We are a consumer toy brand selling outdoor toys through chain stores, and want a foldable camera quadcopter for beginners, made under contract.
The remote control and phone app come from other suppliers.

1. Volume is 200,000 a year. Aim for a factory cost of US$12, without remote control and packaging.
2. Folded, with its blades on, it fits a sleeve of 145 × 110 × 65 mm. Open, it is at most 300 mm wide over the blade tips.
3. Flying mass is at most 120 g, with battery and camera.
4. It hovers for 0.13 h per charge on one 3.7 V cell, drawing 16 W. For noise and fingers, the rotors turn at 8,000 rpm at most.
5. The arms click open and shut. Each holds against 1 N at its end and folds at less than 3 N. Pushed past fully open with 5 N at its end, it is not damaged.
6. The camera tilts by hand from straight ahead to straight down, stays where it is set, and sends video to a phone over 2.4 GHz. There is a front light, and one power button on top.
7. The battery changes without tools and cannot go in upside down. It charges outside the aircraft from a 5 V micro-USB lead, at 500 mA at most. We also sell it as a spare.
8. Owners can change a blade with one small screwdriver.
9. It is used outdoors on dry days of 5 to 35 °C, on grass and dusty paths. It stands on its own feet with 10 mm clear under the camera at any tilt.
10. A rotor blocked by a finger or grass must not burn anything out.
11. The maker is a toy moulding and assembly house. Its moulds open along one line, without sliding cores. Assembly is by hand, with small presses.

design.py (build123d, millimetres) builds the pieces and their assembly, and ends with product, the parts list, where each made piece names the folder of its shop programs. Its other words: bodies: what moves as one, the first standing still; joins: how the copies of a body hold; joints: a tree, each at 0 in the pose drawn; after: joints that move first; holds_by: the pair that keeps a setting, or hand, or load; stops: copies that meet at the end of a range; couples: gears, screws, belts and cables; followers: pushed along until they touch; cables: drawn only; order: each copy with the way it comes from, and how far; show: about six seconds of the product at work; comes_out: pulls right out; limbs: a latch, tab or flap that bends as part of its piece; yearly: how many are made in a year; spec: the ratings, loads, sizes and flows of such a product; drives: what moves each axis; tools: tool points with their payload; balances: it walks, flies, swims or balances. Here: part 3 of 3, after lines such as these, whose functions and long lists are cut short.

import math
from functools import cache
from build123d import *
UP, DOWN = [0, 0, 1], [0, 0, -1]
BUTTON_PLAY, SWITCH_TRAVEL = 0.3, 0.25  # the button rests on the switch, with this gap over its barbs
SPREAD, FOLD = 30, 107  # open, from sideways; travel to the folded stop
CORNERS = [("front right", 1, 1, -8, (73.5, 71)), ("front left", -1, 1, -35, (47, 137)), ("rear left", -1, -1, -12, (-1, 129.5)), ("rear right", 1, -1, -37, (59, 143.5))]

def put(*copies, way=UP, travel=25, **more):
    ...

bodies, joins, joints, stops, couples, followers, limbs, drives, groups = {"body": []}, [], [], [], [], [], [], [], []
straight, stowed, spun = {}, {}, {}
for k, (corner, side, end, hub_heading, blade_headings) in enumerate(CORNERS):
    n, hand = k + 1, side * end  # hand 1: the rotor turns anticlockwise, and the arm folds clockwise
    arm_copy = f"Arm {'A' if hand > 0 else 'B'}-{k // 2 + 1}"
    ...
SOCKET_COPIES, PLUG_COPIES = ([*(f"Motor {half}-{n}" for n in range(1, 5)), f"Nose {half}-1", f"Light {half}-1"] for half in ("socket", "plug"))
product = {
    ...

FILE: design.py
    "order": [
        *groups,
        {"group": "camera", "steps": [{"put": ["Camera housing left-1"]}, put("Camera module-1", way=[1, 0, 0], travel=10), put("Camera housing right-1", way=[1, 0, 0], travel=10),
                                      put("Friction ring-1", way=[1, 0, 0], travel=6), put("Friction ring-2", way=[-1, 0, 0], travel=6)]},
        {"group": "contacts", "steps": [{"put": ["Battery contact-1", "Battery contact-2"]}, put("Contact housing-1", way=[0, 1, 0], travel=10)]},
        {"group": "flight board", "steps": [{"put": ["Flight board-1"]}, put("Switch body-1", "Switch plunger-1", travel=5), put("@contacts", way=DOWN, travel=5), put(*SOCKET_COPIES, travel=5)]},
        {"group": "tray", "steps": [{"put": ["Body tray-1"]}, put("Light window-1"), put("Light board-1")]},
        {"group": "canopy", "steps": [{"put": ["Canopy-1"]}, put("Barometer foam-1", way=DOWN, travel=8)]},
        # The pack's supplier does these two groups; the toy's maker gets the battery complete
        {"group": "battery board", "steps": [{"put": ["Battery board-1"]}, put("Battery socket-1", travel=5)]},
        {"group": "battery", "steps": [{"put": ["Battery case-1"]}, put("Battery cell-1"), put("Cell pad-1"), put("@battery board"), put("Charger board-1"), put("Battery lid-1")]},
        # The ribbon is plugged in on the open belly cover; the nose plug and the front motors' plugs then stand up through the tray's open well
        {"put": ["Belly cover-1"]}, put("@camera"), put("Video board-1"), put("Board screw-5", "Board screw-6"), put("@arm 1"), put("@arm 2"), put("@tray", travel=40),
        put("Hinge screw-1", "Hinge screw-2", "Shell screw-1", "Shell screw-2", way=DOWN),
        put("@flight board"), put(*[f"Board screw-{n}" for n in range(1, 5)]), put("@arm 3", travel=50), put("@arm 4", travel=50),
        put(*PLUG_COPIES, travel=5), put("@canopy"),
        put("Hinge screw-3", "Hinge screw-4", *[f"Shell screw-{n}" for n in range(3, 7)], way=DOWN, travel=30),
        put("Power button-1", travel=12), put("@battery", way=[0, -1, 0], travel=100),
    ],
    "show": [{"move": {"button": SWITCH_TRAVEL}, "seconds": 0.2}, {"light": True, "seconds": 0.2}, {"move": {"button": 0, **straight}, "seconds": 0.6},
             {"move": {**spun, "camera tilt": 60}, "seconds": 2.4, "steady": True},
             {"move": {"camera tilt": 0, **{name: value for name, value in stowed.items() if name in spun}}, "seconds": 0.6},
             {"move": {name: value for name, value in stowed.items() if name not in spun}, "seconds": 0.6},
             *[{"move": {f"{corner[0]} fold": FOLD for corner in corners}, "seconds": 0.9} for corners in (CORNERS[:2], CORNERS[2:])]],
    "spec": {"grams": 112, "volts": 3.7, "watts": 16, "run_hours": 0.13, "use": "toy, outdoor", "rpm": 8000},
}
